A university robotics laboratory needs a small six-legged walking robot built up from like, single-joint modules. Its students will study gaits on it, take it apart with hand tools and put it together again, so one spare module part should serve any leg. Automatic docking is not wanted. The robot is made to order, one at a time. The laboratory does its own repairs, and must be able to change one leg without removing its neighbours.

The robot walks indoors on a dry, level floor, on a tether. The bench gives 6 V, limited to 10 A, and a host computer sends commands over a serial line. The operator's stop, or a pulled supply lead, must cut every drive. Two spare drive outputs are wanted at the front for experiments.

A camera looks ahead and turns from side to side. The laboratory supplies it: a board about 47 x 45 mm with a lens holder 14.8 mm across, 20 g in all, on its own 4 mm cable. It is the only payload.

The robot will be knocked, and its feet will catch on things. It may give way, but should not break.

| Need | Target or limit |
|---|---|
| Quantity | 1 a year |
| Size standing, with camera and loose leads, without the trailing tether | 170 long x 140 wide x 170 mm high |
| Mass without tether | 450 g at most |
| Module, from joining face to joining face | 50 mm at most |
| Foot sweep, fore and aft | 25 mm at least |
| Foot lift | 12 mm at least |
| Camera turn | 40 degrees each way at least |
| Force on one foot, upward or fore and aft | 11 N, now and then |
| Knock on the camera's mount, from the front, just below the lens | 20 N |
| Supply | 6 V, 10 A at most |

# The design

**1. What a leg must carry**

The robot walks on two alternating tripods, so the single leg on one side carries half the weight. At the 450 g limit that is 0.45 x 9.81 / 2 = 2.2 N. This sets the joint torque. The 11 N snag sets the strength.

**2. Two crossed joints per leg**

Three joints per leg would place a foot freely. With the camera's drive that makes 19 servos, and at 0.7 A each on 4.8 V they stall at 13.3 A, over the 10 A supply. Two joints per leg make 13 servos and 9.1 A.

The hip axis runs along the body and swings the leg outward to lift the foot. The knee axis is square to it and rows the foot fore and aft. The sole is 21 mm below the knee, so 45 degrees each way sweeps it 2 x 21 x sin 45 = 29.7 mm.

**3. One micro servo for every joint**

With the load at the sole's outer edge, 21.4 mm out from the hip axis, a hip needs 2.2 x 21.4 = 47 N mm. A knee at the end of its swing needs at most 2.2 x 20 = 44 N mm. A 9 g servo, 22.8 x 12.2 mm, stalls at 150 N mm, and I allow a third of that, 50 N mm, for steady work. Standard servos of about 40 g would weigh 520 g alone.

**4. A module folded beside its servo**

A bracket holds the servo and an arm hangs on its horn. The bracket's joining face is 23 mm from the axis and the arm's is 21, which makes a 44 mm module.

A fork with a second pivot behind the servo would relieve the output shaft. It needs a pivot that the servo's case does not have, and another wall in line. I leave it out, so the servo's own bearing takes all tilting. A fore-and-aft snag at the foot tilts the hip's shaft with 11 x 63.5 = 700 N mm. In the brass spline, 4.3 mm at its root with a 2 mm hole, that is 700 / 7.44 = 94 MPa. Hard brass takes that now and then, not as a duty; soft brass yields near 100 MPa, so the servo's grade must be confirmed.

**5. A joint that its centre screw cannot clamp**

- The horn's 7.2 mm barrel is pressed into a 7.15 mm bore in the arm, and its finger lies in a pocket that carries the torque. A heavier press would close the horn's socket on the spline, so barrels are gauged first.
- The arm runs 1.0 mm off the servo's gear tower. A slit acetal ring, the hub, springs over the tower and keeps leads and dirt out of the gap.
- Hub and arm are 0.5 mm apart. The tolerances add up to 0.15 + 0.1 + 4 x 0.05 = 0.45 mm at worst, so no shims are needed.

**6. Brackets and arms from aluminium angle**

Bent 3 mm sheet would suit a plain arm. The bracket needs a nest for the servo's top and pads with blind M2 threads for its lugs, 5.3 mm of metal in all. It is milled from 40 x 40 x 6 angle, and the arm from 30 x 20 x 3, both in 6061-T6. One bracket and one arm serve hips and knees alike, and the lower arm's flange is the sole.

Two 2 mm dowels, 8 mm apart, locate each bracket. The snag twists a hip's flange with 700 N mm, or 88 N per dowel, which two small screws should not have to hold by friction.

**7. A channel for the body**

A flat plate would need upright angles added along its sides to carry the hips. A 40 mm channel brings its own upright walls and shelters the electronics. It is 124 mm long and its walls are cut to 16 mm.

The hips are 48 mm apart. Neighbouring feet swung towards each other reach 19.8 mm each and stay 8 mm apart. The same pitch leaves at least 15.5 mm in front of each hip's horn screw, so an offset driver up to 12 mm high removes one leg alone.

**8. The camera turns on its own pin**

A servo standing under the camera would lift it by about 30 mm. The cable's arch, now at about 150 mm, would pass the 170 mm limit, and every knock would go into the servo.

The camera instead stands on a steel pin in a plastic bush at the front. The servo hangs upside down in a bracket at the deck's middle, and turns the camera through one ball link. Crank and tiller both have a 17 mm radius, so the camera follows one to one.

The 20 N knock acts 18.5 mm above the stem's foot. It bends the 2.98 mm pin with 370 N mm, or 370 / 2.6 = 142 MPa, which is low for tempered 42CrMo4, with its yield near 900 MPa.

**9. Card, leads and stop**

- One card with sixteen keyed sockets hangs under the deck on 4 mm standoffs. It serves 13 servos and two spare leads, and one socket stays free.
- A transistor feeds all servos only while the stop loop is closed through a slide switch and the operator's button. A pulled supply lead opens the loop.
- Each bank of eight channels has a 5 A fuse, and each channel a resettable one. The card's circuit, with the host's serial line, is specified but not in the model yet.
- The legs' leads enter through notches in the walls. Each knee's lead has a slack loop at the hip.

**Making, at one robot a year**

- Deck, brackets and arms: sawn from standard sections and milled, with jigs for the repeated holes. No mould or die would pay.
- Crank, camera stand and cap: milled from flat bar.
- Hubs: turned from acetal rod, then flats, cross hole and slit milled.
- Pivot pin: turned from tempered bar and blackened.
- Card: FR4 board, etched and assembled.
- Bought: servos, horns, ball link, bush, connectors, dowels, screws and ties.

**Assembly**

1. Centre the servos and screw them into their brackets. Press two dowels into each upper arm, and screw the link's ball nuts to crank and camera stand. Press and screw the horns into arms and crank.
2. Build each leg: knee bracket onto the upper arm's dowels, screws and nuts, hub, lower arm, centre screw.
3. Fit bush, dowels and standoffs to the deck.
4. Screw the pan drive on from below. Clamp the camera, put the pin up through the bush and screw it into the stem. Snap on the link.
5. Fit the card.
6. Working from the rear forward, screw each hip bracket to the deck, spring its hub on and add its leg, so that a driver reaches each centre screw.
7. Plug in the leads and close the ties with slack at the hips.

Threads in metal take threadlocker, of medium strength so that hand tools undo them.

**Check against the brief**

| Target | Verdict |
|---|---|
| Quantity | Met: no moulds or dies, only simple jigs |
| Size | Met: about 154 x 126 x 150 mm |
| Mass | Met by estimate: 360 g; a sum by piece comes nearer 380 g |
| Module | Met: 44 mm |
| Foot sweep | Met: 29.7 mm at the sole's middle |
| Foot lift | Met: over 15 mm at full swing, where the knee servo's corner is lowest, even with the standing feet at the end of their sweep |
| Camera turn | Met: 45 degrees each way |
| 11 N on a foot | To be tested. A snag drives the knee back from about 150 / 21 = 7 N, and its plastic gears must survive that. The full tilt also bears on the socket of the hip's acetal horn, which holds only 2.5 mm of the spline: alone, it would see 6 x 700 / (4.8 x 2.5²) = 140 MPa, about twice acetal's yield. The horn must be metal, unless screw and hub are shown to relieve it. An upward force at the sole's outer edge drives the hip back |
| 20 N on the camera mount | To be tested: the pin's full section is safe, but its 1.5 mm thread relief and the bush's press fit in a 2.5 mm floor are unproven, and need working out before release |
| Supply | To be tested: 9.1 A stalled at 4.8 V, but 11.4 A at a full 6 V without losses. I estimate 9.4 A with them; servos on both spare outputs would make 15 x 0.7 = 10.5 A even at 4.8 V. The bench limit caps that, but the card must be shown to ride out the voltage drop |
| Stop | To be tested on the built card: the circuit cuts every servo, but relies on a single transistor. If that fails shorted, the button leaves the servos powered, so a second must go in series |
| Spare outputs, parts common to every leg | Met: two leads at the front, one bracket and one arm for all leg joints |
| Single-leg removal | Met, once the leg's hip tie is cut and its knee's lead unplugged |

Weak spots that remain:

- Each joint has a single bearing.
- The servos have no brakes, so the robot sinks when it is stopped.
- Opposite knee servos meet if both hips swing fully inward. The host must keep the two swings under about 60 degrees together. This stays open until the laboratory agrees or the card enforces it.

design.py (build123d, millimetres) builds the pieces and their assembly, and ends with product, the parts list, where each made piece names the folder of its shop programs. Its other words: bodies: what moves as one, the first standing still; joins: how the copies of a body hold; joints: a tree, each at 0 in the pose drawn; flexible: thin and springy; loops: pins that close a linkage; cables: drawn only; order: each copy with the way it comes from, and how far; show: about six seconds of the product at work; in_place: wound, tied or threaded where it sits; yearly: how many are made in a year; spec: the ratings, loads, sizes and flows of such a product; drives: what moves each axis; tools: tool points with their payload; balances: it walks, flies, swims or balances. Part 1 of 2:

FILE: design.py
"""Hexapod, first generation: six legs of two servo modules each, and a panning camera, on one deck."""
import math

from build123d import *


# ---- Module. Its frame: origin on the axis in the bracket's back, X along the module, Z toward the horn.
MODULE = 44
BRACKET_L = 23  # from the axis to the outer face of the bracket's flange
ARM_L = MODULE - BRACKET_L
ARM_W = 14
BRACKET_W = 16  # leaves a rail of 1.65 on each side of the stock servo
WALL = 3
FLANGE = 20
LEAD_IN = 0.3
BRACKET_STOCK, BRACKET_STOCK_WALL, ARM_STOCK = 40, 6, 30  # the brackets' equal angle, and the long leg of the arms' angle
BRACKET_END, BRACKET_CORNER = 11, 3
PATTERN, FLANGE_BORE = 8, 5  # side of the square of holes in every flange; the hole in its middle, in the arms
BRACKET_PATTERN_Z, ARM_PATTERN_Z = 12, 13.5  # its middle, from the bracket's back and from the arm's outer face
M2, M2_PITCH, M2_CLEAR = 2, 0.4, 2.2
M1_6, M1_6_PITCH, M1_6_CLEAR = 1.6, 0.35, 1.8
DOWEL_D, DOWEL_L, DOWEL_TIGHT, DOWEL_EASY = 2, 6, 1.98, 2.02  # two dowels locate each bracket: tight in the deck or the arm, easy in the bracket
PAD_H, PAD_GAP = 2.3, 19  # two pads carry the stock servo's lugs over their whole width, and keep its top behind the bracket's face
ARM_Z = 10  # the arm's outer face
ARM_INNER = ARM_Z - WALL
ARM_END = 5.5  # from the axis to the tip of its round end

# ---- Servo and its single-arm horn: stock size micro-9g (SG90 format), to its data sheet. No smaller case is stocked
SERVO_L, SERVO_W, SERVO_CORNER = 22.8, 12.2, 0.6
SERVO_END = 6.1  # from the axis to the nearer end of the case
SERVO_MID = SERVO_END - SERVO_L / 2
SERVO_DOWN, SERVO_UP, SERVO_SEAMS = 15.9, 6.8, (-10.2, 3.6)  # from the lugs' underside
LUG_SPAN, LUG_T, LUG_PITCH, LUG_HOLE, LUG_CORNER = 32.3, 2.5, 27.8, 2, 1
LUG_HOLES = [(SERVO_MID + side * LUG_PITCH / 2, 0) for side in (-1, 1)]
TOWER_D, TOWER_H, GEAR_COVER_D, GEAR_COVER_X = 11.6, 4, 5.6, -6.64  # the gear tower round the output, and the round cover beside it, which is as high
SPLINE_D, SPLINE_ROOT, SPLINE_TEETH, SPLINE_H, SPLINE_SUNK, SPLINE_THREAD = 4.8, 4.3, 21, 3, 2, 4
HORN_D, HORN_GAP, HORN_WEB = 7.2, 0.5, 1.2  # its barrel, how far that stands off the tower, and the web under its screw
HORN_ROOT_W, HORN_TIP_W, HORN_REACH, HORN_T = 5.3, 4, 11.5, 1.5
HORN_HOLE_D, HORN_HOLES = 1, [share * HORN_REACH for share in (0.48, 0.62, 0.76, 0.9)]
SERVO_VOLTS, STALL_AMPS, STALL_TORQUE, SERVO_SPEED = 4.8, 0.7, 0.15, 500  # N m and degrees a second, at that voltage
CASE_SCREW_D, CASE_SCREW_H, CASE_SCREW_IN = 2, 0.5, 2
CASE_SCREWS = [(SERVO_MID + x * (SERVO_L / 2 - CASE_SCREW_IN), y * (SERVO_W / 2 - CASE_SCREW_IN)) for x in (-1, 1) for y in (-1, 1)]
LEAD_H, WIRE = 4, 1.1  # the lead's middle, above the case's bottom; one of its wires
LUG_Z = -PAD_H - LUG_T  # the servo's heights in the module
CASE_BOTTOM, CASE_TOP = LUG_Z - SERVO_DOWN, LUG_Z + SERVO_UP
TOWER_TOP = CASE_TOP + TOWER_H
SPLINE_TOP = TOWER_TOP + SPLINE_H
HORN_TOP = SPLINE_TOP + HORN_WEB
HORN_Z = HORN_TOP - HORN_T  # underside of the horn's arm
LEAD_Z = CASE_BOTTOM + LEAD_H

# ---- What meets the servo. The arm hangs on the horn, and the servo's own output bearing is the joint's only one.
NEST_PLAY, NEST_CORNER, NEST_DEPTH = 0.25, 1.1, CASE_TOP + 0.2  # pocket for the servo's top
NEST_L, NEST_W = SERVO_L + 2 * NEST_PLAY, SERVO_W + 2 * NEST_PLAY
TOWER_PLAY = 0.3  # a side: tower and gear cover pass through the bracket without touching it
KEYHOLE_D, KEYHOLE_SLOT = TOWER_D + 2 * TOWER_PLAY, GEAR_COVER_D + 2 * TOWER_PLAY
LUG_SCREW_L, LUG_THREAD, LUG_DRILLED = 6, 4.1, 4.8  # blind, from the pads
ARM_BORE, SEAT_PLAY, SEAT_DEPTH = 7.15, 0.1, ARM_Z - HORN_Z  # the horn's barrel, gauged to within 0.02, is pressed in until its arm lies in the pocket; the press is light, so that its socket still goes onto the spline by hand
LOCK_X, LOCK_D, LOCK_CLEAR, LOCK_SCREW_L, LOCK_PITCH = HORN_HOLES[2], 1.2, 1.4, 3, 0.5  # a screw from behind draws the horn into its pocket, and ends inside the horn's own hole
HUB_BORE, HUB_WALL = TOWER_D - 0.2, 1.5  # the hub is a slit ring that springs over the tower and stands still; the gear cover lies in its slit
HUB_D, HUB_FLATS, HUB_CROSS_HOLE = HUB_BORE + 2 * HUB_WALL, 14, 1.5
HUB_PLAY = 0.5  # to the arm, which meets it only when a knock tilts it; at worst the arm's wall takes 0.15 of this, the servo 0.1, and horn, pocket, bracket and hub 0.05 each
HUB_L = ARM_INNER - HUB_PLAY - WALL

# ---- Deck and stance
DECK_L, DECK_W, DECK_H, DECK_STOCK_H = 124, 40, 16, 20
RAIL_H = 0.5
HIP_X, HIP_PITCH, FIRST_HIP_Y = DECK_W / 2 + BRACKET_L, 48, -42
HIP_YS = [FIRST_HIP_Y + k * HIP_PITCH for k in range(3)]
SPLAY = {1: 21, -1: 18}  # of the left and the right legs from plumb, as they stand
KNEE_Z = ARM_Z - ARM_PATTERN_Z + PATTERN  # the knee's middle plane, along the hip's axis
ARM_DOWEL_HOLES = [(side * PATTERN / 2, ARM_Z - KNEE_Z) for side in (-1, 1)]  # in the arm's flange, as (y, z)
SOLE_IN = BRACKET_PATTERN_Z - ARM_Z + FLANGE  # from the leg's middle line to the sole's inner edge
HIP_Z = max((MODULE + ARM_L) * math.cos(a) + SOLE_IN * math.sin(a) for a in map(math.radians, SPLAY.values()))
DECK_TOP = HIP_Z + DECK_H / 2
DECK_FLOOR, DECK_UNDER = DECK_TOP - RAIL_H, DECK_TOP - WALL
NOTCH_FROM, NOTCH_TO, NOTCH_H = 1.5, 11.5, 4.5  # ways for the leads behind each hip bracket
DECK_TIE_Y, DECK_TIE_X, DECK_TIE_HOLE = 57, 3, 3
SWING = 45  # of every servo, each way

# ---- Pan drive and camera. The servo on the deck turns the camera through a crank and one ball link
PAN = 18  # the camera's turn to the robot's left
PAN_Y, PIVOT_Y, CRANK_R = -1, -58, 17
ROD_SPAN = PAN_Y - PIVOT_Y
PAN_WALL, PAN_HEIGHT = 4, 14
PAN_SCREW_X = PAN_WALL / 2 - BRACKET_L  # the middle of the pan bracket's wall, from the servo's axis
PAN_SCREW_Y = PAN_Y - PAN_SCREW_X
PAN_THREAD, PAN_DRILLED = 5, 6.5
PAN_SEAT, PAN_SEAT_PLAY = 0.7, 0.1  # the slot in the deck that locates the bracket's foot
PAN_Z = DECK_FLOOR + PAN_HEIGHT
CRANK_HUB_R, CRANK_END_R = 6, 2.7  # the crank lies under the pan bracket
BALL_D, BALL_Z, BALL_HEX, BALL_HEX_H, BALL_PLAY = 4, 2.2, 4, 0.7, 0.04  # ball nut of the link
EYE_D, EYE_T, EYE_NECK, EYE_SHANK, EYE_THREAD = 6.4, 2, 3.2, (4.5, 11), 5.5  # its nylon socket snaps on and grips the rod's thread; half a turn sets the link by 0.2
ROD_L, LINK_SCREW_L, LINK_HEAD_D = 45, 6, 3.8
BUSH_BORE, BUSH_D, BUSH_GRIP, BUSH_L, BUSH_FLANGE_D, BUSH_FLANGE_T = 3.04, 4.5, 0.04, 5, 7.5, 0.75  # bore 3 E10 once pressed in
PIVOT_HEAD_D, PIVOT_HEAD_H, PIVOT_D, PIVOT_THREAD_L, PIVOT_SLOT, PIVOT_FLOAT = 6, 2, 2.98, 5, 1, 0.25
STEM_SEAT_D, STEM_SEAT_L = 3, 3  # the pin's full diameter enters the stem and takes the bending
PIVOT_L = STEM_SEAT_L + BUSH_L + PIVOT_FLOAT
PIVOT_RELIEF_D, PIVOT_RELIEF_L, STEM_THREAD, STEM_DRILLED = 1.5, 1, 9, 10.5
CAMERA_Z = DECK_FLOOR + BUSH_FLANGE_T  # the foot of the camera's stem
CAMERA_T, STEM_W, TILLER_HALF, TILLER_T = 5, 7, 19.5, 2
INSIDE_R = 1.8  # inside corners of the ring and its stem
TILLER_TOP = 2.25
LENS_Z, RING_AF, RING_GAP, EAR_HALF, EAR_TOP, EAR_SCREW_X = 29, 25, 0.4, 18.5, 2.8, 16
RING_SIDE = RING_AF * math.tan(math.radians(22.5))
CLAMP_SCREW_L, CLAMP_HEAD_D = 5, 3.2  # countersunk M1.6
LENS_D, LENS_FRONT, GLASS_D = 14.8, -10, 6
BOARD_GAP, BOARD_T = 7, 1.2
BOARD_Y = CAMERA_T / 2 + BOARD_GAP
BOARD_OUTLINE = [(-17, -22), (10, -22), (17.5, -16), (23, -6.5), (23, 13.5), (20.5, 17.5), (-4, 17.5), (-4.5, 23), (-14, 20), (-20.5, 14), (-23.5, 9.5), (-23.5, -14)]
CHIP, CAN, TANTALUM, RESISTOR, CAMERA_HEADER = (6.5, 4.4, 1.4), (5, 4), (3.2, 6, 2.5), (1.6, 2.8, 1), (17, 6.5, 3)
CHIP_SPOTS = [(-6.5, 10, 0), (0.5, 10.2, 0), (7.6, 9.8, 0), (20.4, 2, 90), (-19, 0, 90), (-14, -12, 0), (20.4, -5, 90)]  # across, up from the lens, turn
CAN_SPOTS = [(-16.5, 9), (-11.5, 15.2), (11.5, -13)]
TANTALUM_SPOTS = [(16.1, 0.5, 0), (10.9, 2.6, 90)]
RESISTOR_SPOTS = [*[(x, 15, 0) for x in (-2, 4.5, 6.8, 10, 12.3, 14.6, 16.9)], *[(x, 11.3, 0) for x in (12.3, 14.6, 16.9)], *[(-7, y, 90) for y in (15, 17.3, 19.6)],
                  (14.5, 7, 90), (20, 8, 0), (-21.3, 7, 0), (16.3, -9, 0), (16.3, -12.6, 0), (6, -19, 90)]
CAMERA_HEADER_AT, CAMERA_PITCH = (3.5, 17.3), 2.5
JUNCTION_AT, JUNCTION_D, JUNCTION_BODY, JUNCTION_L, JUNCTION_RIBS = (-6, -42, DECK_TOP + 66), 10, 7, 20, 4
TETHER_D, SLEEVE_D = 4, 3.6  # the camera's cable

# ---- Servo card under the deck. Its frame: origin under the processor, Y to the rear, the sockets toward +Z.
CARD_W, CARD_FRONT, CARD_REAR, CARD_T, CARD_CORNER, CARD_Y = 32, -54, 58, 1.6, 2, 2.5
CARD_SPACER, SPACER_AF, SPACER_STUD, SPACER_THREAD, CARD_SCREW_L = 4, 4, 3, 3, 4  # the card hangs high enough for the knee servos to swing in under its tallest parts
CARD_HOLES = [(side * 13, y) for y in (-48, 0, 48) for side in (-1, 1)]
CARD_Z = DECK_UNDER - CARD_SPACER
CHANNEL_X, CHANNEL_FIRST, CHANNEL_PITCH = 8, 11, 9.5  # four groups of four sockets, between the places where the knees swing in
CHANNEL_YS = sorted(side * (CHANNEL_FIRST + k * CHANNEL_PITCH) for side in (-1, 1) for k in range(4))
CHANNELS = [(side * CHANNEL_X, y, side * 90) for side in (-1, 1) for y in CHANNEL_YS]  # x, y, turn: 1 to 8 on the robot's left, 9 to 16 on its right, from the front
HEADER, HEADER_OFFSET, HEADER_WALL, HEADER_FLOOR, HEADER_KEYWAY = (7.9, 4.5, 6), -0.55, 0.5, 1.7, 3  # JST PH, three pins
HEADER_PITCH, HEADER_PIN, HEADER_HOLE, HEADER_TAIL, MATED_H, PLUG_PLAY, CONTACT_GRIP = 2, 0.5, 0.75, 3.4, 8, 0.1, 0.04
PIN_PITCH, SPARE_PLUG = 2.54, (7.8, 2.7, 14)  # three-pin servo plug
SUPPLY, SUPPLY_X, SUPPLY_PITCH, SUPPLY_PIN, SUPPLY_HOLE = (13.15, 9.9, 7.4), -3, 3, 0.64, 1.02  # Molex Micro-Fit 3.0, two rows of three, its mouth flush with the card's rear edge
SUPPLY_PIN_Y, SUPPLY_PEG_Y, SUPPLY_PEG = -8.92, -4.6, 3  # from the mouth
SUPPLY_PINS = [(k * SUPPLY_PITCH, SUPPLY_PIN_Y - row * SUPPLY_PITCH) for row in (0, 1) for k in (-1, 0, 1)]
SWITCH, SWITCH_AT, SWITCH_LEVER, SWITCH_TRAVEL = (8.6, 4.5, 4.4), (10.2, 55.6), (2, 4, 1.5), 2  # its lever stands out of the channel's rear end
SWITCH_PITCH, SWITCH_HOLE, SWITCH_LEG_X, SWITCH_LEG_HOLE = 2, 0.9, 4.1, 1.5
ISP_Y, ISP_HOLE = -49, 1  # six pins for the programmer

# ---- Cable ties
TIE_W, TIE_T, TIE_HEAD, TIE_X = 2.5, 1, (5, 4.7, 3.6), -18.4
EDGE = BRACKET_W / 2

# ---- Screws
SUNK_HEAD_D = 4.48  # ISO 10642 M2

# ---- Holes in the deck: along it, and across it or down its wall
DECK_WALL_HOLES = [(y - BRACKET_PATTERN_Z + PATTERN / 2, (DECK_H + side * PATTERN) / 2) for y in HIP_YS for side in (-1, 1)]
DECK_DOWEL_HOLES = [(y - BRACKET_PATTERN_Z + side * PATTERN / 2, DECK_H / 2) for y in HIP_YS for side in (-1, 1)]
DECK_TIE_HOLES = [(DECK_TIE_Y, side * DECK_TIE_X) for side in (-1, 1)]
DECK_CARD_HOLES = [(CARD_Y + y, x) for x, y in CARD_HOLES]
DECK_PAN_HOLES = [(PAN_SCREW_Y, side * PATTERN / 2) for side in (-1, 1)]

ON = (Align.CENTER, Align.CENTER, Align.MIN)
UNDER = (Align.CENTER, Align.CENTER, Align.MAX)


def round_edges(part, radius, z):
    """The circular edges of that radius at that height."""
    return [e for e in part.edges().filter_by(GeomType.CIRCLE) if abs(e.radius - radius) < 0.01 and abs(e.arc_center.Z - z) < 0.01]


def flange_holes(middle):
    """The square of four holes in a flange, as (y, z)."""
    return [(y, middle + z) for z in (-PATTERN / 2, PATTERN / 2) for y in (-PATTERN / 2, PATTERN / 2)]


def dowel_holes(middle):
    """The bracket's two dowel holes, between its screw holes, as (y, z)."""
    return [(0, middle + z) for z in (-PATTERN / 2, PATTERN / 2)]


def tapered(root_r, tip_r, length):
    """The outline of a lever with round ends, from the origin toward -x."""
    taper = math.degrees(math.asin((root_r - tip_r) / length))
    root, tip = (Vector(0, r).rotate(Axis.Z, taper) for r in (root_r, tip_r))
    corners = [(root.X, root.Y), (root_r, 0), (root.X, -root.Y), (tip.X - length, -tip.Y), (-length - tip_r, 0), (tip.X - length, tip.Y)][::-1]
    with BuildSketch() as outline:
        with BuildLine():
            ThreePointArc(*corners[:3])
            Line(*corners[2:4])
            ThreePointArc(*corners[3:])
            Line(corners[-1], corners[0])
        make_face()
    return outline.sketch


def horn_finger(play=0):
    """The outline of the horn's arm, toward -x."""
    return tapered(HORN_ROOT_W / 2 + play, HORN_TIP_W / 2 + play, HORN_REACH - HORN_TIP_W / 2)


def spline_outline(play):
    with BuildSketch() as outline:
        Polygon(*[Vector((SPLINE_ROOT if k % 2 else SPLINE_D) / 2 + play, 0).rotate(Axis.Z, k * 180 / SPLINE_TEETH) for k in range(2 * SPLINE_TEETH)], align=None)
    return outline.sketch


def servo_plate(wall, height):
    """An angle whose long leg takes a servo from behind: a nest for its top, a keyhole for its gear tower, and two pads with threads for its lugs."""
    with BuildPart() as plate:
        with Locations((-BRACKET_L, 0, -PAD_H)):
            Box(BRACKET_L + BRACKET_END, BRACKET_W, PAD_H + WALL, align=(Align.MIN, Align.CENTER, Align.MIN))
            Box(wall, BRACKET_W, PAD_H + height, align=(Align.MIN, Align.CENTER, Align.MIN))
        fillet(plate.edges().filter_by(Axis.Z).group_by(Axis.X)[-1], BRACKET_CORNER)
        with BuildSketch(Plane.XY.offset(-PAD_H)):
            with Locations((SERVO_MID, 0)):
                RectangleRounded(NEST_L, NEST_W, NEST_CORNER)
        extrude(amount=PAD_H + NEST_DEPTH, mode=Mode.SUBTRACT)
        chamfer(plate.faces().sort_by(Axis.Z)[0].inner_wires()[0].edges(), LEAD_IN)
        with Locations((SERVO_MID, 0, 0)):
            Box(PAD_GAP, BRACKET_W, PAD_H, align=UNDER, mode=Mode.SUBTRACT)
        with BuildSketch():
            Circle(KEYHOLE_D / 2)
            SlotCenterPoint((GEAR_COVER_X / 2, 0), (0, 0), KEYHOLE_SLOT)
        extrude(amount=WALL, mode=Mode.SUBTRACT)
        with Locations(*[Pos(x, y, -PAD_H) * Rot(180, 0, 0) for x, y in LUG_HOLES]):
            Hole(M2 / 2, LUG_THREAD)
            Hole((M2 - M2_PITCH) / 2, LUG_DRILLED)
    return plate.part


def horn_seat():
    """What is cut from an arm or crank: a bore for the horn's barrel, a pocket for its arm, which carries the torque, and a hole for its lock screw."""
    with BuildPart() as seat:
        extrude(horn_finger(SEAT_PLAY), amount=SEAT_DEPTH)
        extrude(horn_finger(SEAT_PLAY + LEAD_IN), amount=LEAD_IN, taper=45)
        Cylinder(ARM_BORE / 2, WALL, align=ON)
        Cone(ARM_BORE / 2 + LEAD_IN, ARM_BORE / 2, LEAD_IN, align=ON)
        with Locations((-LOCK_X, 0, 0)):
            Cylinder(LOCK_CLEAR / 2, WALL, align=ON)
    return seat.part


def dowel_hole(diameter):
    """A reamed hole through a wall, with its lead-in on z = 0."""
    with BuildPart() as hole:
        Cylinder(diameter / 2, WALL, align=ON)
        Cone(diameter / 2 + LEAD_IN, diameter / 2, LEAD_IN, align=ON)
    return hole.part


# ---- Made pieces
def make_servo_bracket():
    with BuildPart() as bracket:
        add(servo_plate(WALL, FLANGE))
        with BuildSketch(Plane.YZ.offset(-BRACKET_L)):
            with Locations(*flange_holes(BRACKET_PATTERN_Z)):
                Circle(M2_CLEAR / 2)
        extrude(amount=WALL, mode=Mode.SUBTRACT)
        with Locations(*[Plane.YZ.offset(-BRACKET_L) * Pos(hole) for hole in dowel_holes(BRACKET_PATTERN_Z)]):
            add(dowel_hole(DOWEL_EASY), mode=Mode.SUBTRACT)
    return bracket.part


def make_pan_bracket():
    with BuildPart() as bracket:
        add(servo_plate(PAN_WALL, PAN_HEIGHT + PAN_SEAT))
        with Locations(*[(PAN_SCREW_X, side * PATTERN / 2, PAN_HEIGHT + PAN_SEAT) for side in (-1, 1)]):
            Hole(M2 / 2, PAN_THREAD)
            Hole((M2 - M2_PITCH) / 2, PAN_DRILLED)
    return bracket.part


def make_arm():
    """Upper and lower link alike; the lower one's flange is the sole. The outer face lies on z = 0."""
    with BuildPart() as arm:
        with Locations((-ARM_L, 0, 0)):
            Box(ARM_L + ARM_END - ARM_W / 2, ARM_W, WALL, align=(Align.MIN, Align.CENTER, Align.MIN))
            Box(WALL, ARM_W, FLANGE, align=(Align.MIN, Align.CENTER, Align.MIN))
        with Locations((ARM_END - ARM_W / 2, 0, 0)):
            Cylinder(ARM_W / 2, WALL, align=ON)
        add(horn_seat(), mode=Mode.SUBTRACT)
        with BuildSketch(Plane.YZ.offset(-ARM_L)):
            with Locations(*flange_holes(ARM_PATTERN_Z)):
                Circle(M2_CLEAR / 2)
            with Locations((0, ARM_PATTERN_Z)):
                Circle(FLANGE_BORE / 2)
        extrude(amount=WALL, mode=Mode.SUBTRACT)
        with Locations(*[Plane.YZ.offset(-ARM_L) * Pos(hole) for hole in ARM_DOWEL_HOLES]):
            add(dowel_hole(DOWEL_TIGHT), mode=Mode.SUBTRACT)
    return arm.part


def make_hub():
    """As it is before it is sprung over the servo's tower. The face that lies on the bracket is on z = 0, the slit toward -x."""
    with BuildPart() as hub:
        Cylinder(HUB_D / 2, HUB_L, align=ON)
        Cylinder(HUB_BORE / 2, HUB_L, align=ON, mode=Mode.SUBTRACT)
        chamfer(round_edges(hub, HUB_BORE / 2, 0) + round_edges(hub, HUB_D / 2, HUB_L), LEAD_IN)
        Box(2 * HUB_D, HUB_FLATS, HUB_L, align=ON, mode=Mode.INTERSECT)
        Box(HUB_D, KEYHOLE_SLOT, HUB_L, align=(Align.MAX, Align.CENTER, Align.MIN), mode=Mode.SUBTRACT)
        with Locations((0, 0, HUB_L / 2)):
            Cylinder(HUB_CROSS_HOLE / 2, 2 * HUB_D, rotation=(90, 0, 0), mode=Mode.SUBTRACT)
    return hub.part


def pan_seat(wider=0):
    """The slot across the deck; the corners of the pan bracket's foot stop where its round ends begin."""
    with BuildSketch() as slot:
        with Locations((PAN_SCREW_Y, 0)):
            SlotCenterToCenter(BRACKET_W, PAN_WALL + 2 * (PAN_SEAT_PLAY + wider), rotation=90)
    return slot.sketch


def make_deck():
    """A channel with its top on z = 0 and its walls toward +z; X runs from front to rear."""
    with BuildPart() as deck:
        Box(DECK_L, DECK_W, DECK_H, align=ON)
        with Locations((0, 0, WALL)):
            Box(DECK_L, DECK_W - 2 * WALL, DECK_H, align=ON, mode=Mode.SUBTRACT)
        Box(DECK_L, DECK_W - 2 * WALL, RAIL_H, align=ON, mode=Mode.SUBTRACT)
        with Locations(*[(y + (NOTCH_FROM + NOTCH_TO) / 2, 0, DECK_H) for y in HIP_YS]):
            Box(NOTCH_TO - NOTCH_FROM, DECK_W, NOTCH_H, align=UNDER, mode=Mode.SUBTRACT)
        with BuildSketch(Plane.XZ):
            with Locations(*DECK_WALL_HOLES):
                Circle(M2 / 2)
        extrude(amount=DECK_W, both=True, mode=Mode.SUBTRACT)
        with Locations(*[Pos(x, side * DECK_W / 2, z) * Rot(side * 90, 0, 0) for x, z in DECK_DOWEL_HOLES for side in (-1, 1)]):
            add(dowel_hole(DOWEL_TIGHT), mode=Mode.SUBTRACT)
        extrude(Pos(0, 0, RAIL_H) * pan_seat(), amount=PAN_SEAT, mode=Mode.SUBTRACT)
        extrude(Pos(0, 0, RAIL_H) * pan_seat(LEAD_IN), amount=LEAD_IN, taper=45, mode=Mode.SUBTRACT)
        with BuildSketch():
            with Locations((PIVOT_Y, 0)):
                Circle(BUSH_D / 2)
            with Locations(*DECK_TIE_HOLES):
                Circle(DECK_TIE_HOLE / 2)
            with Locations(*DECK_CARD_HOLES):
                Circle(M2 / 2)
        extrude(amount=WALL, mode=Mode.SUBTRACT)
        chamfer(round_edges(deck, BUSH_D / 2, RAIL_H), LEAD_IN)
        with Locations(*[(x, y, WALL) for x, y in DECK_PAN_HOLES]):
            CounterSinkHole(M2_CLEAR / 2, SUNK_HEAD_D / 2, WALL, counter_sink_angle=90)
    return deck.part


def make_pan_crank():
    """Its arm points to -x; the horn's side lies on z = 0."""
    with BuildPart() as crank:
        extrude(tapered(CRANK_HUB_R, CRANK_END_R, CRANK_R), amount=WALL)
        add(horn_seat(), mode=Mode.SUBTRACT)
        with Locations(Pos(-CRANK_R, 0, 0) * Rot(180, 0, 0)):
            CounterSinkHole(M2_CLEAR / 2, LINK_HEAD_D / 2, WALL, counter_sink_angle=90)
    return crank.part


def ring_half(corners, inside):
    """Half of the eight-sided ring that grips the lens. corners: its right side, as (x, z); inside: those that a cutter leaves round."""
    with BuildPart() as half:
        with BuildSketch(Plane.XZ) as profile:
            Polygon(*corners, *[(-x, z) for x, z in reversed(corners)], align=None)
            fillet([v for v in profile.vertices() if any(math.dist((abs(v.X), v.Y), corner) < 0.01 for corner in inside)], INSIDE_R)
            with Locations((0, LENS_Z)):
                Circle(LENS_D / 2, mode=Mode.SUBTRACT)
        extrude(amount=CAMERA_T / 2, both=True)
    return half.part


def make_camera_stand():
    """The ring's lower half, on a stem whose foot is the tiller."""
    under, ear, root = TILLER_TOP - TILLER_T, (RING_AF / 2, LENS_Z - EAR_TOP), (STEM_W / 2, TILLER_TOP)
    neck = (STEM_W / 2, LENS_Z - (RING_AF + RING_SIDE - STEM_W) / 2)
    corners = [(STEM_W / 2, 0), (STEM_W / 2 + 2, under), (TILLER_HALF, under), (TILLER_HALF, TILLER_TOP), root, neck, (RING_AF / 2, LENS_Z - RING_SIDE / 2), ear,
               (EAR_HALF, LENS_Z - EAR_TOP), (EAR_HALF, LENS_Z - RING_GAP / 2)]
    with BuildPart() as stand:
        add(ring_half(corners, [corners[1], root, neck, ear]))
        with Locations((-EAR_SCREW_X, 0, LENS_Z), (EAR_SCREW_X, 0, LENS_Z)):
            Hole(M1_6 / 2, EAR_TOP + 1)
        with Locations(Pos(CRANK_R, 0, under) * Rot(180, 0, 0)):
            CounterSinkHole(M2_CLEAR / 2, LINK_HEAD_D / 2, TILLER_T, counter_sink_angle=90)
        Cylinder(M2 / 2, STEM_THREAD, align=ON, mode=Mode.SUBTRACT)
        Cylinder((M2 - M2_PITCH) / 2, STEM_DRILLED, align=ON, mode=Mode.SUBTRACT)
        Cylinder(STEM_SEAT_D / 2, STEM_SEAT_L, align=ON, mode=Mode.SUBTRACT)
        chamfer(round_edges(stand, STEM_SEAT_D / 2, 0), LEAD_IN)
    return stand.part


def make_camera_cap():
    """The ring's upper half, which two screws draw onto the lens's holder."""
    ear = (RING_AF / 2, LENS_Z + EAR_TOP)
    corners = [(EAR_HALF, LENS_Z + RING_GAP / 2), (EAR_HALF, LENS_Z + EAR_TOP), ear, (RING_AF / 2, LENS_Z + RING_SIDE / 2), (RING_SIDE / 2, LENS_Z + RING_AF / 2)]
    with BuildPart() as cap:
        add(ring_half(corners, [ear]))
        with Locations((-EAR_SCREW_X, 0, LENS_Z + EAR_TOP), (EAR_SCREW_X, 0, LENS_Z + EAR_TOP)):
            CounterSinkHole(M1_6_CLEAR / 2, CLAMP_HEAD_D / 2, EAR_TOP, counter_sink_angle=90)
    return cap.part


def make_pivot_pin():
    """The shoulder that seats in the camera's stem lies on z = 0, the thread above it."""
    with BuildPart() as pin:
        Cylinder(PIVOT_RELIEF_D / 2, PIVOT_RELIEF_L, align=ON)
        with Locations((0, 0, PIVOT_RELIEF_L)):
            Cylinder(M2 / 2, PIVOT_THREAD_L - PIVOT_RELIEF_L, align=ON)
        Cylinder(PIVOT_D / 2, PIVOT_L, align=UNDER)
        with Locations((0, 0, -PIVOT_L)):
            Cylinder(PIVOT_HEAD_D / 2, PIVOT_HEAD_H, align=UNDER)
        chamfer(round_edges(pin, M2 / 2, PIVOT_THREAD_L) + round_edges(pin, PIVOT_D / 2, 0), LEAD_IN)
        with Locations((0, 0, -PIVOT_L - PIVOT_HEAD_H)):
            Box(PIVOT_HEAD_D + 1, PIVOT_SLOT, PIVOT_HEAD_H / 2, align=ON, mode=Mode.SUBTRACT)
    return pin.part


def make_servo_card():
    with BuildPart() as card:
        with BuildSketch():
            with Locations((0, (CARD_FRONT + CARD_REAR) / 2)):
                RectangleRounded(CARD_W, CARD_REAR - CARD_FRONT, CARD_CORNER)
            with Locations(*CARD_HOLES):
                Circle(M2_CLEAR / 2, mode=Mode.SUBTRACT)
            with Locations(*[(x, y + k * HEADER_PITCH) for x, y, _ in CHANNELS for k in (-1, 0, 1)]):
                Circle(HEADER_HOLE / 2, mode=Mode.SUBTRACT)
            with Locations((SUPPLY_X, CARD_REAR)):
                with Locations(*SUPPLY_PINS):
                    Circle(SUPPLY_HOLE / 2, mode=Mode.SUBTRACT)
                with Locations((0, SUPPLY_PEG_Y)):
                    Circle(SUPPLY_PEG / 2, mode=Mode.SUBTRACT)
            with Locations(SWITCH_AT):
                with GridLocations(SWITCH_PITCH, 0, 3, 1):
                    Circle(SWITCH_HOLE / 2, mode=Mode.SUBTRACT)
                with GridLocations(2 * SWITCH_LEG_X, 0, 2, 1):
                    Circle(SWITCH_LEG_HOLE / 2, mode=Mode.SUBTRACT)
            with Locations((0, ISP_Y)):
                with GridLocations(PIN_PITCH, PIN_PITCH, 2, 3):
                    Circle(ISP_HOLE / 2, mode=Mode.SUBTRACT)
        extrude(amount=CARD_T)
    return card.part


# ---- Bought pieces
def make_servo_case():
    with BuildPart() as case:
        with BuildSketch(Plane.XY.offset(CASE_BOTTOM)):
            with Locations((SERVO_MID, 0)):
                RectangleRounded(SERVO_L, SERVO_W, SERVO_CORNER)
        extrude(amount=SERVO_DOWN + SERVO_UP)
        fillet(case.faces().sort_by(Axis.Z)[0].edges(), 0.4)
        for z in SERVO_SEAMS:  # between floor, middle and lid
            with BuildSketch(Plane.XY.offset(LUG_Z + z)):
                with Locations((SERVO_MID, 0)):
                    Rectangle(SERVO_L + 1, SERVO_W + 1)
                    RectangleRounded(SERVO_L - 0.5, SERVO_W - 0.5, SERVO_CORNER, mode=Mode.SUBTRACT)
            extrude(amount=0.25, mode=Mode.SUBTRACT)
        with BuildSketch(Plane.XY.offset(LUG_Z)):
            with Locations((SERVO_MID, 0)):
                RectangleRounded(LUG_SPAN, SERVO_W, LUG_CORNER)
            with Locations(*LUG_HOLES):
                Circle(LUG_HOLE / 2, mode=Mode.SUBTRACT)
        extrude(amount=LUG_T)
        with BuildSketch(Plane.XY.offset(CASE_TOP)):
            Circle(TOWER_D / 2)
            with Locations((GEAR_COVER_X, 0)):
                Circle(GEAR_COVER_D / 2)
        extrude(amount=TOWER_H)
        with Locations((0, 0, TOWER_TOP)):
            Hole(SPLINE_D / 2 + 0.2, SPLINE_SUNK)
        with Locations(*[(x, y, CASE_BOTTOM) for x, y in CASE_SCREWS]):
            Cylinder(CASE_SCREW_D / 2, CASE_SCREW_H, align=ON, mode=Mode.SUBTRACT)  # wells of the case screws
        with Locations((SERVO_END, 0, LEAD_Z)):
            Box(3, 3 * WIRE + 0.6, WIRE + 0.6, mode=Mode.SUBTRACT)  # where the lead comes out
    return case.part


def make_servo_output():
    with BuildPart() as output:
        with Locations((0, 0, TOWER_TOP)):
            Cylinder(SPLINE_D / 2, SPLINE_SUNK, align=UNDER)
        extrude(Pos(0, 0, TOWER_TOP) * spline_outline(0), amount=SPLINE_H)
        with Locations((0, 0, SPLINE_TOP)):
            Hole(M2 / 2, SPLINE_THREAD)
    return output.part


def make_case_screw():
    """The head of one of the four screws that shut a servo; its shank stays undrawn."""
    with BuildPart() as screw:
        Cylinder(CASE_SCREW_D / 2 - 0.05, CASE_SCREW_H, align=ON)
        for turn in (0, 90):
            Box(1.2, 0.3, 0.3, rotation=(0, 0, turn), align=ON, mode=Mode.SUBTRACT)
    return screw.part


def make_horn():
    with BuildPart() as horn:
        extrude(Pos(0, 0, HORN_Z) * Rot(0, 0, 180) * horn_finger(), amount=HORN_T)
        with Locations((0, 0, HORN_TOP)):
            Cylinder(HORN_D / 2, HORN_TOP - TOWER_TOP - HORN_GAP, align=UNDER)
            Hole(M2_CLEAR / 2, HORN_WEB)
        extrude(spline_outline(0.03), amount=SPLINE_TOP, mode=Mode.SUBTRACT)
        with Locations(*[(x, 0, HORN_TOP) for x in HORN_HOLES]):
            Hole(HORN_HOLE_D / 2, HORN_T)
    return horn.part


def shank(length, d=M2):
    with BuildPart() as screw:
        Cylinder(d / 2, length, align=UNDER)
        chamfer(screw.edges().sort_by(Axis.Z)[0], 0.12 * d)
    return screw.part


def pan_screw(length, d=M2):
    """ISO 7045, with a cross recess."""
    with BuildPart() as screw:
        Cylinder(d, 0.8 * d, align=ON)
        fillet(screw.edges().sort_by(Axis.Z)[-1], 0.45 * d)
        with Locations((0, 0, 0.8 * d)):
            for turn in (0, 90):
                Box(1.1 * d, 0.25 * d, 0.45 * d, rotation=(0, 0, turn), align=UNDER, mode=Mode.SUBTRACT)
        add(shank(length, d))
    return screw.part


def hexagon_socket(across, top, depth):
    with BuildPart() as socket:
        with BuildSketch(Plane.XY.offset(top)):
            RegularPolygon(across / 2, 6, major_radius=False)
        extrude(amount=-depth)
    return socket.part


def cap_screw(length):
    """ISO 4762 M2."""
    with BuildPart() as screw:
        Cylinder(1.9, 2, align=ON)
        chamfer(screw.edges().sort_by(Axis.Z)[-1], 0.15)
        add(hexagon_socket(1.5, 2, 1.1), mode=Mode.SUBTRACT)
        add(shank(length))
    return screw.part


def make_lug_screw():
    return pan_screw(LUG_SCREW_L)


def make_horn_screw():
    """Behind a neighbouring leg it has 15.5 mm of room, and is out after 2.8: an offset driver up to 12 high takes that leg off alone."""
    return pan_screw(4)


def make_lock_screw():
    return pan_screw(LOCK_SCREW_L, LOCK_D)


def make_card_screw():
    return pan_screw(CARD_SCREW_L)


def make_hip_screw():
    return cap_screw(6)


def make_knee_screw():
    return cap_screw(8)


def sunk_screw(d, head, length, key):
    """Countersunk, with a hexagon socket."""
    with BuildPart() as screw:
        Cone(d / 2, head / 2, (head - d) / 2, align=UNDER)
        add(shank(length, d))
        add(hexagon_socket(key, 0, 0.4 * d), mode=Mode.SUBTRACT)
    return screw.part


def make_pan_screw():
    return sunk_screw(M2, SUNK_HEAD_D, 6, 1.3)


def make_clamp_screw():
    return sunk_screw(M1_6, CLAMP_HEAD_D, CLAMP_SCREW_L, 0.9)


def make_dowel():
    """ISO 2338."""
    with BuildPart() as dowel:
        Cylinder(DOWEL_D / 2, DOWEL_L, align=ON)
        chamfer(dowel.edges().filter_by(GeomType.CIRCLE), 0.1 * DOWEL_D)
    return dowel.part


def make_link_screw():
    """It comes from below, where a straight driver reaches it before the crank or the stand is fitted."""
    return sunk_screw(M2, LINK_HEAD_D, LINK_SCREW_L, 1.3)


def make_nut():
    with BuildPart() as nut:
        with BuildSketch():
            RegularPolygon(2, 6, major_radius=False)
            Circle(M2 / 2, mode=Mode.SUBTRACT)
        extrude(amount=1.6)
    return nut.part


def make_card_spacer():
    """A hexagon standoff; its stud points to -z."""
    with BuildPart() as spacer:
        with BuildSketch():
            RegularPolygon(SPACER_AF / 2, 6, major_radius=False, rotation=30)
        extrude(amount=CARD_SPACER)
        with Locations((0, 0, CARD_SPACER)):
            Hole(M2 / 2, SPACER_THREAD)
        add(shank(SPACER_STUD))
    return spacer.part


def make_pivot_bush():
    with BuildPart() as bush:
        Cylinder((BUSH_D + BUSH_GRIP) / 2, BUSH_L - BUSH_FLANGE_T, align=UNDER)
        chamfer(bush.edges().sort_by(Axis.Z)[0], LEAD_IN)
        Cylinder(BUSH_FLANGE_D / 2, BUSH_FLANGE_T, align=ON)
        Cylinder(BUSH_BORE / 2, 2 * BUSH_L, mode=Mode.SUBTRACT)
        chamfer(round_edges(bush, BUSH_BORE / 2, BUSH_FLANGE_T - BUSH_L), LEAD_IN)
    return bush.part


def make_link_ball():
    with BuildPart() as ball:
        with BuildSketch():
            RegularPolygon(BALL_HEX / 2, 6, major_radius=False)
        extrude(amount=BALL_HEX_H)
        with Locations((0, 0, BALL_Z)):
            Sphere(BALL_D / 2)
        Cylinder(M2 / 2, BALL_Z + BALL_D, align=ON, mode=Mode.SUBTRACT)
    return ball.part


def make_rod_eye():
    """The ball's middle is its origin; the rod leaves toward +y."""
    with BuildPart() as eye:
        with BuildSketch():
            Circle(EYE_D / 2)
            Rectangle(EYE_NECK - 0.8, EYE_SHANK[0], align=(Align.CENTER, Align.MIN))
        extrude(amount=EYE_T / 2, both=True)
        Sphere((BALL_D + BALL_PLAY) / 2, mode=Mode.SUBTRACT)
        with Locations((0, EYE_SHANK[1], 0)):
            Cylinder(EYE_NECK / 2, EYE_SHANK[1] - EYE_SHANK[0], rotation=(90, 0, 0), align=ON)
            Cylinder(M2 / 2, EYE_THREAD, rotation=(90, 0, 0), align=ON, mode=Mode.SUBTRACT)
    return eye.part


def make_pan_rod():
    return shank(ROD_L)


def make_camera_board():
    """The camera's pieces have their origin on the lens's axis in the board's face, with Z toward the scene."""
    with BuildPart() as board:
        with BuildSketch():
            Polygon(*BOARD_OUTLINE, align=None)
        extrude(amount=-BOARD_T)
    return board.part


def make_lens():
    """An M12 x 0.5 lens in its holder, which covers the image sensor."""
    front = BOARD_Y - LENS_FRONT
    with BuildPart() as lens:
        Box(LENS_D, LENS_D, 3, align=ON)
        Cylinder(LENS_D / 2 - 0.4, front, align=ON)
        with Locations((0, 0, front)):
            Cylinder(LENS_D / 2, 3.5, align=UNDER)
        with Locations((0, 0, BOARD_GAP - 1)):
            Cylinder(LENS_D / 2, CAMERA_T + 4, align=ON)
        chamfer(round_edges(lens, LENS_D / 2, front), 0.4)
        with Locations((0, 0, front)):
            Cone(GLASS_D / 2 + 1, LENS_D / 2 - 2, 1.2, align=UNDER, mode=Mode.SUBTRACT)
            Cylinder(GLASS_D / 2, 3, align=UNDER, mode=Mode.SUBTRACT)
    return lens.part


def make_lens_glass():
    with BuildPart() as glass:
        with BuildSketch(Plane.XZ):
            with BuildLine():
                Polyline((0, 2.4), (0, 0), (GLASS_D / 2, 0), (GLASS_D / 2, 1.7))
                TangentArc((0, 2.4), (GLASS_D / 2, 1.7), tangent=(1, 0))
            make_face()
        revolve(axis=Axis.Z)
    return glass.part


def block(size, edge):
    with BuildPart() as part:
        Box(*size, align=ON)
        chamfer(part.edges().group_by(Axis.Z)[-1], edge)
    return part.part


def make_camera_chip():
    return block(CHIP, 0.2)


def make_camera_capacitor():
    return block(TANTALUM, 0.3)


def make_camera_resistor():
    return block(RESISTOR, 0.1)


def make_camera_can():
    with BuildPart() as can:
        Box(CAN[0], CAN[0], 1, align=ON)
        Cylinder(CAN[0] / 2 - 0.1, CAN[1], align=ON)
        fillet(can.edges().sort_by(Axis.Z)[-1], 0.5)
    return can.part


def make_camera_header():
    """A white six-way socket with its plug, whose wires leave toward -y."""
    with BuildPart() as header:
        Box(*CAMERA_HEADER, align=UNDER)
        with BuildSketch(Plane.XZ.offset(CAMERA_HEADER[1] / 2)):
            with Locations(*[((k - 2.5) * CAMERA_PITCH, -CAMERA_HEADER[2] / 2) for k in range(6)]):
                Rectangle(1.6, 1.6)
        extrude(amount=-2, mode=Mode.SUBTRACT)
    return header.part


def make_cable_junction():
    """The moulded end of the grey cable, with a ribbed bend guard toward +z; the black sleeve leaves it toward +y."""
    with BuildPart() as junction:
        Cylinder(JUNCTION_D / 2, JUNCTION_BODY, align=ON)
        fillet(junction.edges().filter_by(GeomType.CIRCLE), 0.8)
        with Locations((0, 0, JUNCTION_BODY)):
            Cone(JUNCTION_D / 2 - 1.5, TETHER_D / 2 + 0.5, JUNCTION_L - JUNCTION_BODY, align=ON)
        for k in range(JUNCTION_RIBS):
            with Locations((0, 0, JUNCTION_BODY + 0.8 + 2.9 * k)):
                Cylinder(JUNCTION_D / 2 - 0.5 - 0.45 * k, 2, align=ON)
        with Locations((0, 0, JUNCTION_L)):
            Hole(TETHER_D / 2 + 0.05, JUNCTION_L - 1)
        with Locations((0, 0, 2.5)):
            Cylinder(SLEEVE_D / 2 + 0.05, JUNCTION_D, rotation=(-90, 0, 0), align=ON, mode=Mode.SUBTRACT)
    return junction.part


def make_servo_header():
    """A shroud round three pins, with a keyway in one wall: the plug goes in one way only."""
    with BuildPart() as header:
        with Locations((0, HEADER_OFFSET, 0)):
            Box(*HEADER, align=ON)
        with Locations((0, HEADER_OFFSET, HEADER_FLOOR)):
            Box(HEADER[0] - 2 * HEADER_WALL, HEADER[1] - 2 * HEADER_WALL, HEADER[2], align=ON, mode=Mode.SUBTRACT)
            Box(HEADER_KEYWAY, HEADER[1], HEADER[2], align=(Align.CENTER, Align.MIN, Align.MIN), mode=Mode.SUBTRACT)
        with Locations(*[(k * HEADER_PITCH, 0, -HEADER_TAIL) for k in (-1, 0, 1)]):
            Box(HEADER_PIN, HEADER_PIN, HEADER_TAIL + HEADER[2] - 0.5, align=ON)
    return header.part


def make_servo_plug():
    """In its header's frame. It is crimped onto the servo's lead in place of the plain plug."""
    inside = HEADER[2] - HEADER_FLOOR
    with BuildPart() as plug:
        with Locations((0, HEADER_OFFSET, HEADER_FLOOR)):
            Box(HEADER[0] - 2 * (HEADER_WALL + PLUG_PLAY), HEADER[1] - 2 * (HEADER_WALL + PLUG_PLAY), MATED_H - HEADER_FLOOR, align=ON)
            chamfer(plug.edges().group_by(Axis.Z)[0], LEAD_IN)
            Box(HEADER_KEYWAY - 2 * PLUG_PLAY, HEADER[1] / 2, MATED_H - HEADER_FLOOR, align=(Align.CENTER, Align.MIN, Align.MIN))  # key
        with Locations((0, HEADER_OFFSET, MATED_H)):
            Box(HEADER[0], HEADER[1], 1, align=UNDER)  # rim to grip
        with Locations(*[(k * HEADER_PITCH, 0, HEADER_FLOOR) for k in (-1, 0, 1)]):
            Box(HEADER_PIN - CONTACT_GRIP, HEADER_PIN - CONTACT_GRIP, inside, align=ON, mode=Mode.SUBTRACT)
        with Locations(*[(k * HEADER_PITCH, 0, MATED_H) for k in (-1, 0, 1)]):
            Box(1.4, 1.4, 1.5, align=UNDER, mode=Mode.SUBTRACT)
    return plug.part


def make_spare_plug():
    with BuildPart() as plug:
        Box(*SPARE_PLUG, align=ON)
        chamfer(plug.edges().filter_by(Axis.Z).group_by(Axis.Y)[-1], 0.6)
        with Locations(*[(k * PIN_PITCH, 0, 0) for k in (-1, 0, 1)]):
            Box(0.6, 0.6, 6.5, align=ON, mode=Mode.SUBTRACT)
        with Locations(*[(k * PIN_PITCH, 0, SPARE_PLUG[2]) for k in (-1, 0, 1)]):
            Box(1.6, 1.6, 2, align=UNDER, mode=Mode.SUBTRACT)
    return plug.part


def make_supply_header():
    """The robot's base connector. Its mouth lies on y = 0, with six cells, three of them keyed, and the ramp on which the plug latches."""
    behind = (Align.CENTER, Align.MAX, Align.MIN)
    with BuildPart() as header:
        Box(*SUPPLY, align=behind)
        with BuildSketch(Plane.XZ) as cells:
            with Locations((0, SUPPLY[2] / 2)):
                with GridLocations(SUPPLY_PITCH, SUPPLY_PITCH, 3, 2):
                    Rectangle(2.6, 2.6)
            chamfer(cells.vertices().group_by(Axis.Y)[0], 0.6)
        extrude(amount=7, mode=Mode.SUBTRACT)
        with BuildSketch(Plane.YZ):
            Polygon((-2.2, SUPPLY[2]), (0, SUPPLY[2]), (-1.4, SUPPLY[2] + 1.4), (-2.2, SUPPLY[2] + 1.4), align=None)
        extrude(amount=0.7, both=True)
        with Locations((0, SUPPLY_PEG_Y, 0)):
            Cylinder(SUPPLY_PEG / 2 - 0.1, 3, align=UNDER)
        for x, y in SUPPLY_PINS:
            with Locations((x, y, -3.2)):
                Box(SUPPLY_PIN, SUPPLY_PIN, 8.7, align=ON)
            with Locations((x, y, 5.5)):
                Box(SUPPLY_PIN, SUPPLY_PITCH, SUPPLY_PIN, align=(Align.CENTER, Align.MIN, Align.MAX))
    return header.part


def make_switch_body():
    """A base, with a steel frame folded round it; the lever's slot faces -y."""
    with BuildPart() as body:
        with Locations((0, 0, SWITCH[2] / 2)):
            Box(SWITCH[0] - 0.4, SWITCH[1], SWITCH[2] - 0.4)
            with Locations((0, -0.4, 0)):
                Box(SWITCH[0], SWITCH[1] - 0.8, SWITCH[2])
            with Locations((0, -SWITCH[1] / 2, 0)):
                Box(SWITCH_LEVER[0] + SWITCH_TRAVEL + 0.2, 2, SWITCH_LEVER[2] + 0.2, mode=Mode.SUBTRACT)
        with Locations(*[(k * SWITCH_PITCH, 0, -1.2) for k in (-1, 0, 1)]):
            Box(0.6, 0.4, 4)
        with Locations(*[(side * SWITCH_LEG_X, 0, -1) for side in (-1, 1)]):
            Box(0.3, 1.1, 4)
    return body.part


def make_switch_lever():
    """In its body's frame, at the -x end of its travel: servos on."""
    with BuildPart() as lever:
        with Locations((-SWITCH_TRAVEL / 2, -SWITCH[1] / 2 - SWITCH_LEVER[1], SWITCH[2] / 2)):
            Box(SWITCH_LEVER[0], SWITCH_LEVER[1] + 0.95, SWITCH_LEVER[2], align=(Align.CENTER, Align.MIN, Align.CENTER))
    return lever.part


def cable_tie(loop, head_at, head_turn, tail=0):
    """A tie drawn closed round the corners of loop; its head stands on the strap at head_at, outward along head_turn. tail: what is left of the strap's end."""
    with BuildPart() as head:
        Box(TIE_HEAD[2], *TIE_HEAD[:2], align=(Align.MIN, Align.CENTER, Align.CENTER))
        fillet(head.edges(), 0.8)
        if tail:
            with Locations((TIE_HEAD[2] / 2, 0, 0)):
                Box(TIE_T, TIE_HEAD[0] / 2 + tail, TIE_W, align=(Align.CENTER, Align.MIN, Align.CENTER))
    with BuildPart() as tie:
        with BuildSketch():
            Polygon(*loop, align=None)
            offset(amount=TIE_T)
            Polygon(*loop, align=None, mode=Mode.SUBTRACT)
        extrude(amount=TIE_W / 2, both=True)
        with Locations(Pos(*head_at) * Rot(0, 0, head_turn)):
            add(head.part)
    return tie.part


def make_hip_tie():
    return cable_tie([(EDGE, WALL), (-EDGE, WALL), (-EDGE, -10.2), (-SERVO_W / 2, -10.2), (SERVO_W / 2, LUG_Z), (EDGE, -PAD_H)], (EDGE + 0.1, 0), 0)


def make_knee_tie():
    return cable_tie([(EDGE, WALL), (-EDGE, WALL), (-EDGE, -PAD_H), (-SERVO_W / 2, LUG_Z), (-2, -6.5), (EDGE, -6.5)], (EDGE + 0.1, -1), 0)


def make_pan_tie():
    return cable_tie([(-EDGE, 0), (EDGE, 0), (EDGE, PAN_WALL), (2, PAN_WALL + 7), (-2, PAN_WALL + 7), (-EDGE, PAN_WALL)], (4.2, PAN_WALL + 4.6), 41)


def make_deck_tie():
    x, top = DECK_TIE_X - TIE_T / 2, WALL - RAIL_H + TETHER_D + 0.4
    return cable_tie([(-x, 0), (x, 0), (x, top - 1.2), (1.2, top), (-1.2, top), (-x, top - 1.2)], (0, top + 0.1), 90, tail=4)


# ---- Places. Legs 1 to 3 are the left ones from the front, 4 to 6 the right ones.
LEGS = [f"{side} {place}" for side in ("left", "right") for place in ("front", "middle", "rear")]

SIDES = [1, 1, 1, -1, -1, -1]
HIPS = [Location(Plane((s * HIP_X, y, HIP_Z), (s, 0, 0), (0, -1, 0))) for s, y in zip(SIDES, 2 * HIP_YS)]
THIGHS = [hip * Rot(0, 0, s * (SPLAY[s] - 90)) for s, hip in zip(SIDES, HIPS)]
KNEES = [thigh * Location(Plane((MODULE, -s * BRACKET_PATTERN_Z, KNEE_Z), (1, 0, 0), (0, s, 0))) for s, thigh in zip(SIDES, THIGHS)]
PAN_SERVO = Location(Plane((0, PAN_Y, PAN_Z), (0, -1, 0), (0, 0, -1)))
PAN_CRANK = PAN_SERVO * Rot(0, 0, -90 - PAN)
SERVOS = [*HIPS, *KNEES, PAN_SERVO]
OUTPUTS = [*THIGHS, *KNEES, PAN_CRANK]
ARM_PLACE = Pos(0, 0, ARM_Z) * Rot(0, 180, 0)
TIE_PLACES = {s: Location(Plane((TIE_X, 0, 0), (0, s, 0), (s, 0, 0))) for s in (1, -1)}
CAMERA = Pos(0, PIVOT_Y, CAMERA_Z) * Rot(0, 0, PAN)
CAMERA_BOARD = CAMERA * Pos(0, BOARD_Y, LENS_Z) * Rot(90, 0, 0)
BALL_SEATS = [CAMERA * Pos(CRANK_R, 0, TILLER_TOP), PAN_CRANK * Pos(CRANK_R, 0, ARM_INNER) * Rot(180, 0, 0)]
ROD_FRONT, ROD_REAR = ((seat * Pos(0, 0, BALL_Z)).position for seat in BALL_SEATS)
ROD_SLOPE = math.degrees(math.atan2(ROD_REAR.Z - ROD_FRONT.Z, ROD_SPAN))
ROD = Pos((ROD_FRONT + ROD_REAR) / 2) * Rot(ROD_SLOPE, 0, 0)
CARD = Pos(0, CARD_Y, CARD_Z) * Rot(0, 180, 0)
HEADERS = [CARD * Pos(x, y, CARD_T) * Rot(0, 0, turn) for x, y, turn in CHANNELS]
SWITCH_PLACE = CARD * Pos(*SWITCH_AT, CARD_T) * Rot(0, 0, 180)
LEG_CHANNELS = [(1, 2), (5, 6), (7, 8), (9, 10), (13, 14), (15, 16)]  # hip, knee
PAN_CHANNEL, SPARE_CHANNELS = 12, (11, 3)
USED_CHANNELS = sorted([*sum(LEG_CHANNELS, ()), PAN_CHANNEL, *SPARE_CHANNELS])
SPARE_PLUGS = [Location(Plane((1, -65, HIP_Z - 27), (1, 0.6, 0.3), (-0.3, 0, 1))), Location(Plane((11.5, -78, HIP_Z - 29), (1, 0, 0.6), (0, 1, 0)))]
JUNCTION = Location(Plane(JUNCTION_AT, (1, -0.3, 0), (0.3, 1, 0.1)))

if __name__ == "__main__":
    bracket, arm, hub, horn, case, output = make_servo_bracket(), make_arm(), make_hub(), make_horn(), make_servo_case(), make_servo_output()
    lug_screw, horn_screw, lock_screw, hip_screw, knee_screw, nut = make_lug_screw(), make_horn_screw(), make_lock_screw(), make_hip_screw(), make_knee_screw(), make_nut()
    dowel, case_screw, hip_tie, knee_tie = make_dowel(), make_case_screw(), make_hip_tie(), make_knee_tie()
    ball, eye, link_screw = make_link_ball(), make_rod_eye(), make_link_screw()
    chip, can, capacitor, resistor = make_camera_chip(), make_camera_can(), make_camera_capacitor(), make_camera_resistor()
    clamp_screw, post_screw, card_spacer, card_screw = make_clamp_screw(), make_pan_screw(), make_card_spacer(), make_card_screw()
    header, plug, spare_plug = make_servo_header(), make_servo_plug(), make_spare_plug()
    holes, flip = flange_holes(BRACKET_PATTERN_Z), Rot(180, 0, 0)
    knee_bolts = [knee * Pos(WALL - BRACKET_L, y, z) * Rot(0, 90, 0) for s, knee in zip(SIDES, KNEES) for y, z in holes if s * y > 0]
    assembly = Compound(children=[
        Location(Plane((0, 0, DECK_TOP), (0, 1, 0), (0, 0, -1))) * make_deck(),  # Deck-1
        *[place * bracket for place in HIPS + KNEES],  # Servo bracket
        *[place * ARM_PLACE * arm for place in THIGHS + KNEES],  # Arm
        *[place * Pos(0, 0, WALL) * hub for place in SERVOS],  # Hub
        *[place * case for place in SERVOS],  # Servo case
        *[place * Pos(x, y, CASE_BOTTOM) * case_screw for place in SERVOS for x, y in CASE_SCREWS],  # Case screw
        *[place * output for place in OUTPUTS],  # Servo output
        *[place * horn for place in OUTPUTS],  # Horn
        *[place * Pos(0, 0, HORN_TOP) * horn_screw for place in OUTPUTS],  # Horn screw
        *[place * Pos(LOCK_X, 0, ARM_INNER) * flip * lock_screw for place in OUTPUTS],  # Lock screw
        *[place * Pos(x, y, LUG_Z) * flip * lug_screw for place in SERVOS for x, y in LUG_HOLES],  # Lug screw
        *[place * Pos(-BRACKET_L - DOWEL_L / 2, y, z) * Rot(0, 90, 0) * dowel for place in HIPS + KNEES for y, z in dowel_holes(BRACKET_PATTERN_Z)],  # Dowel
        *[hip * Pos(WALL - BRACKET_L, y, z) * Rot(0, 90, 0) * hip_screw for hip in HIPS for y, z in holes[:2]],  # Hip screw
        *[place * knee_screw for place in knee_bolts],  # Knee screw
        *[place * Pos(0, 0, -2 * WALL) * flip * nut for place in knee_bolts],  # Nut
        *[hip * TIE_PLACES[s] * hip_tie for s, hip in zip(SIDES, HIPS)],  # Hip tie
        *[knee * TIE_PLACES[s] * knee_tie for s, knee in zip(SIDES, KNEES)],  # Knee tie
        PAN_SERVO * make_pan_bracket(),  # Pan bracket-1
        *[Pos(x, y, DECK_UNDER) * flip * post_screw for y, x in DECK_PAN_HOLES],  # Pan screw
        PAN_CRANK * ARM_PLACE * make_pan_crank(),  # Pan crank-1
        ROD * Pos(0, -ROD_L / 2, 0) * Rot(90, 0, 0) * make_pan_rod(),  # Pan rod-1
        *[Pos(end) * Rot(ROD_SLOPE, 0, 0) * Rot(0, 0, turn) * eye for end, turn in ((ROD_FRONT, 0), (ROD_REAR, 180))],  # Rod eye
        *[seat * ball for seat in BALL_SEATS],  # Link ball
        *[seat * Pos(0, 0, -thickness) * flip * link_screw for seat, thickness in zip(BALL_SEATS, (TILLER_T, WALL))],  # Link screw
        Pos(0, PIVOT_Y, DECK_FLOOR) * make_pivot_bush(),  # Pivot bush-1
        CAMERA * Pos(0, 0, STEM_SEAT_L) * make_pivot_pin(),  # Pivot pin-1
        CAMERA * make_camera_stand(),  # Camera stand-1
        CAMERA * make_camera_cap(),  # Camera cap-1
        *[CAMERA * Pos(s * EAR_SCREW_X, 0, LENS_Z + EAR_TOP) * clamp_screw for s in (-1, 1)],  # Clamp screw
        CAMERA_BOARD * make_camera_board(),  # Camera board-1
        CAMERA_BOARD * make_lens(),  # Lens-1
        CAMERA_BOARD * Pos(0, 0, BOARD_Y - LENS_FRONT - 3) * make_lens_glass(),  # Lens glass-1
        *[CAMERA_BOARD * Pos(x, y) * Rot(0, 0, turn) * chip for x, y, turn in CHIP_SPOTS],  # Camera chip
        *[CAMERA_BOARD * Pos(x, y) * can for x, y in CAN_SPOTS],  # Camera can
        *[CAMERA_BOARD * Pos(x, y) * Rot(0, 0, turn) * capacitor for x, y, turn in TANTALUM_SPOTS],  # Camera capacitor
        *[CAMERA_BOARD * Pos(x, y) * Rot(0, 0, turn) * resistor for x, y, turn in RESISTOR_SPOTS],  # Camera resistor
        CAMERA_BOARD * Pos(*CAMERA_HEADER_AT, -BOARD_T) * make_camera_header(),  # Camera header-1
        JUNCTION * make_cable_junction(),  # Cable junction-1
        Pos(0, PAN_SCREW_Y - PAN_WALL / 2, PAN_Z - WALL - TIE_W / 2 - 0.1) * make_pan_tie(),  # Pan tie-1
        Pos(0, DECK_TIE_Y, DECK_UNDER) * Rot(90, 0, 0) * make_deck_tie(),  # Deck tie-1
        CARD * make_servo_card(),  # Servo card-1
        *[CARD * Pos(x, y, -CARD_SPACER) * card_spacer for x, y in CARD_HOLES],  # Card spacer
        *[CARD * Pos(x, y, CARD_T) * card_screw for x, y in CARD_HOLES],  # Card screw
        *[place * header for place in HEADERS],  # Servo header
        *[HEADERS[channel - 1] * plug for channel in USED_CHANNELS],  # Servo plug
        *[place * spare_plug for place in SPARE_PLUGS],  # Spare plug
        CARD * Pos(SUPPLY_X, CARD_REAR, CARD_T) * make_supply_header(),  # Supply header-1
        SWITCH_PLACE * make_switch_body(),  # Switch body-1
        SWITCH_PLACE * make_switch_lever(),  # Switch lever-1
    ])


# ---- Cables
def spot(frame, point):
    return list(Plane(frame).from_local_coords(point))


def way(frame, direction):
    return list((Vector(spot(frame, direction)) - frame.position).normalized())


def station(body, frame, point, direction, across=(0, 1, 0), side=1, spread=WIRE):
    """A place that a flat lead passes; side mirrors it in the frame's Y."""
    point, direction, across = ((v[0], side * v[1], v[2]) for v in (point, direction, across))
    return body, Vector(spot(frame, point)), Vector(way(frame, direction)), Vector(way(frame, across)) * spread


def flat_lead(stations, finishes=("#f07828 plastic", "#e03818 plastic", "#5a2418 plastic"), d=WIRE):
    """Three wires side by side: signal, plus and ground."""
    return [{"d": d, "finish": finish, "through": [[body, list(at + across * k), list(direction)] for body, at, direction, across in stations]} for k, finish in zip((-1, 0, 1), finishes)]


WORLD = Location()
LEAD_V = SERVO_W / 2 + 0.8  # a lead's middle, beside its servo
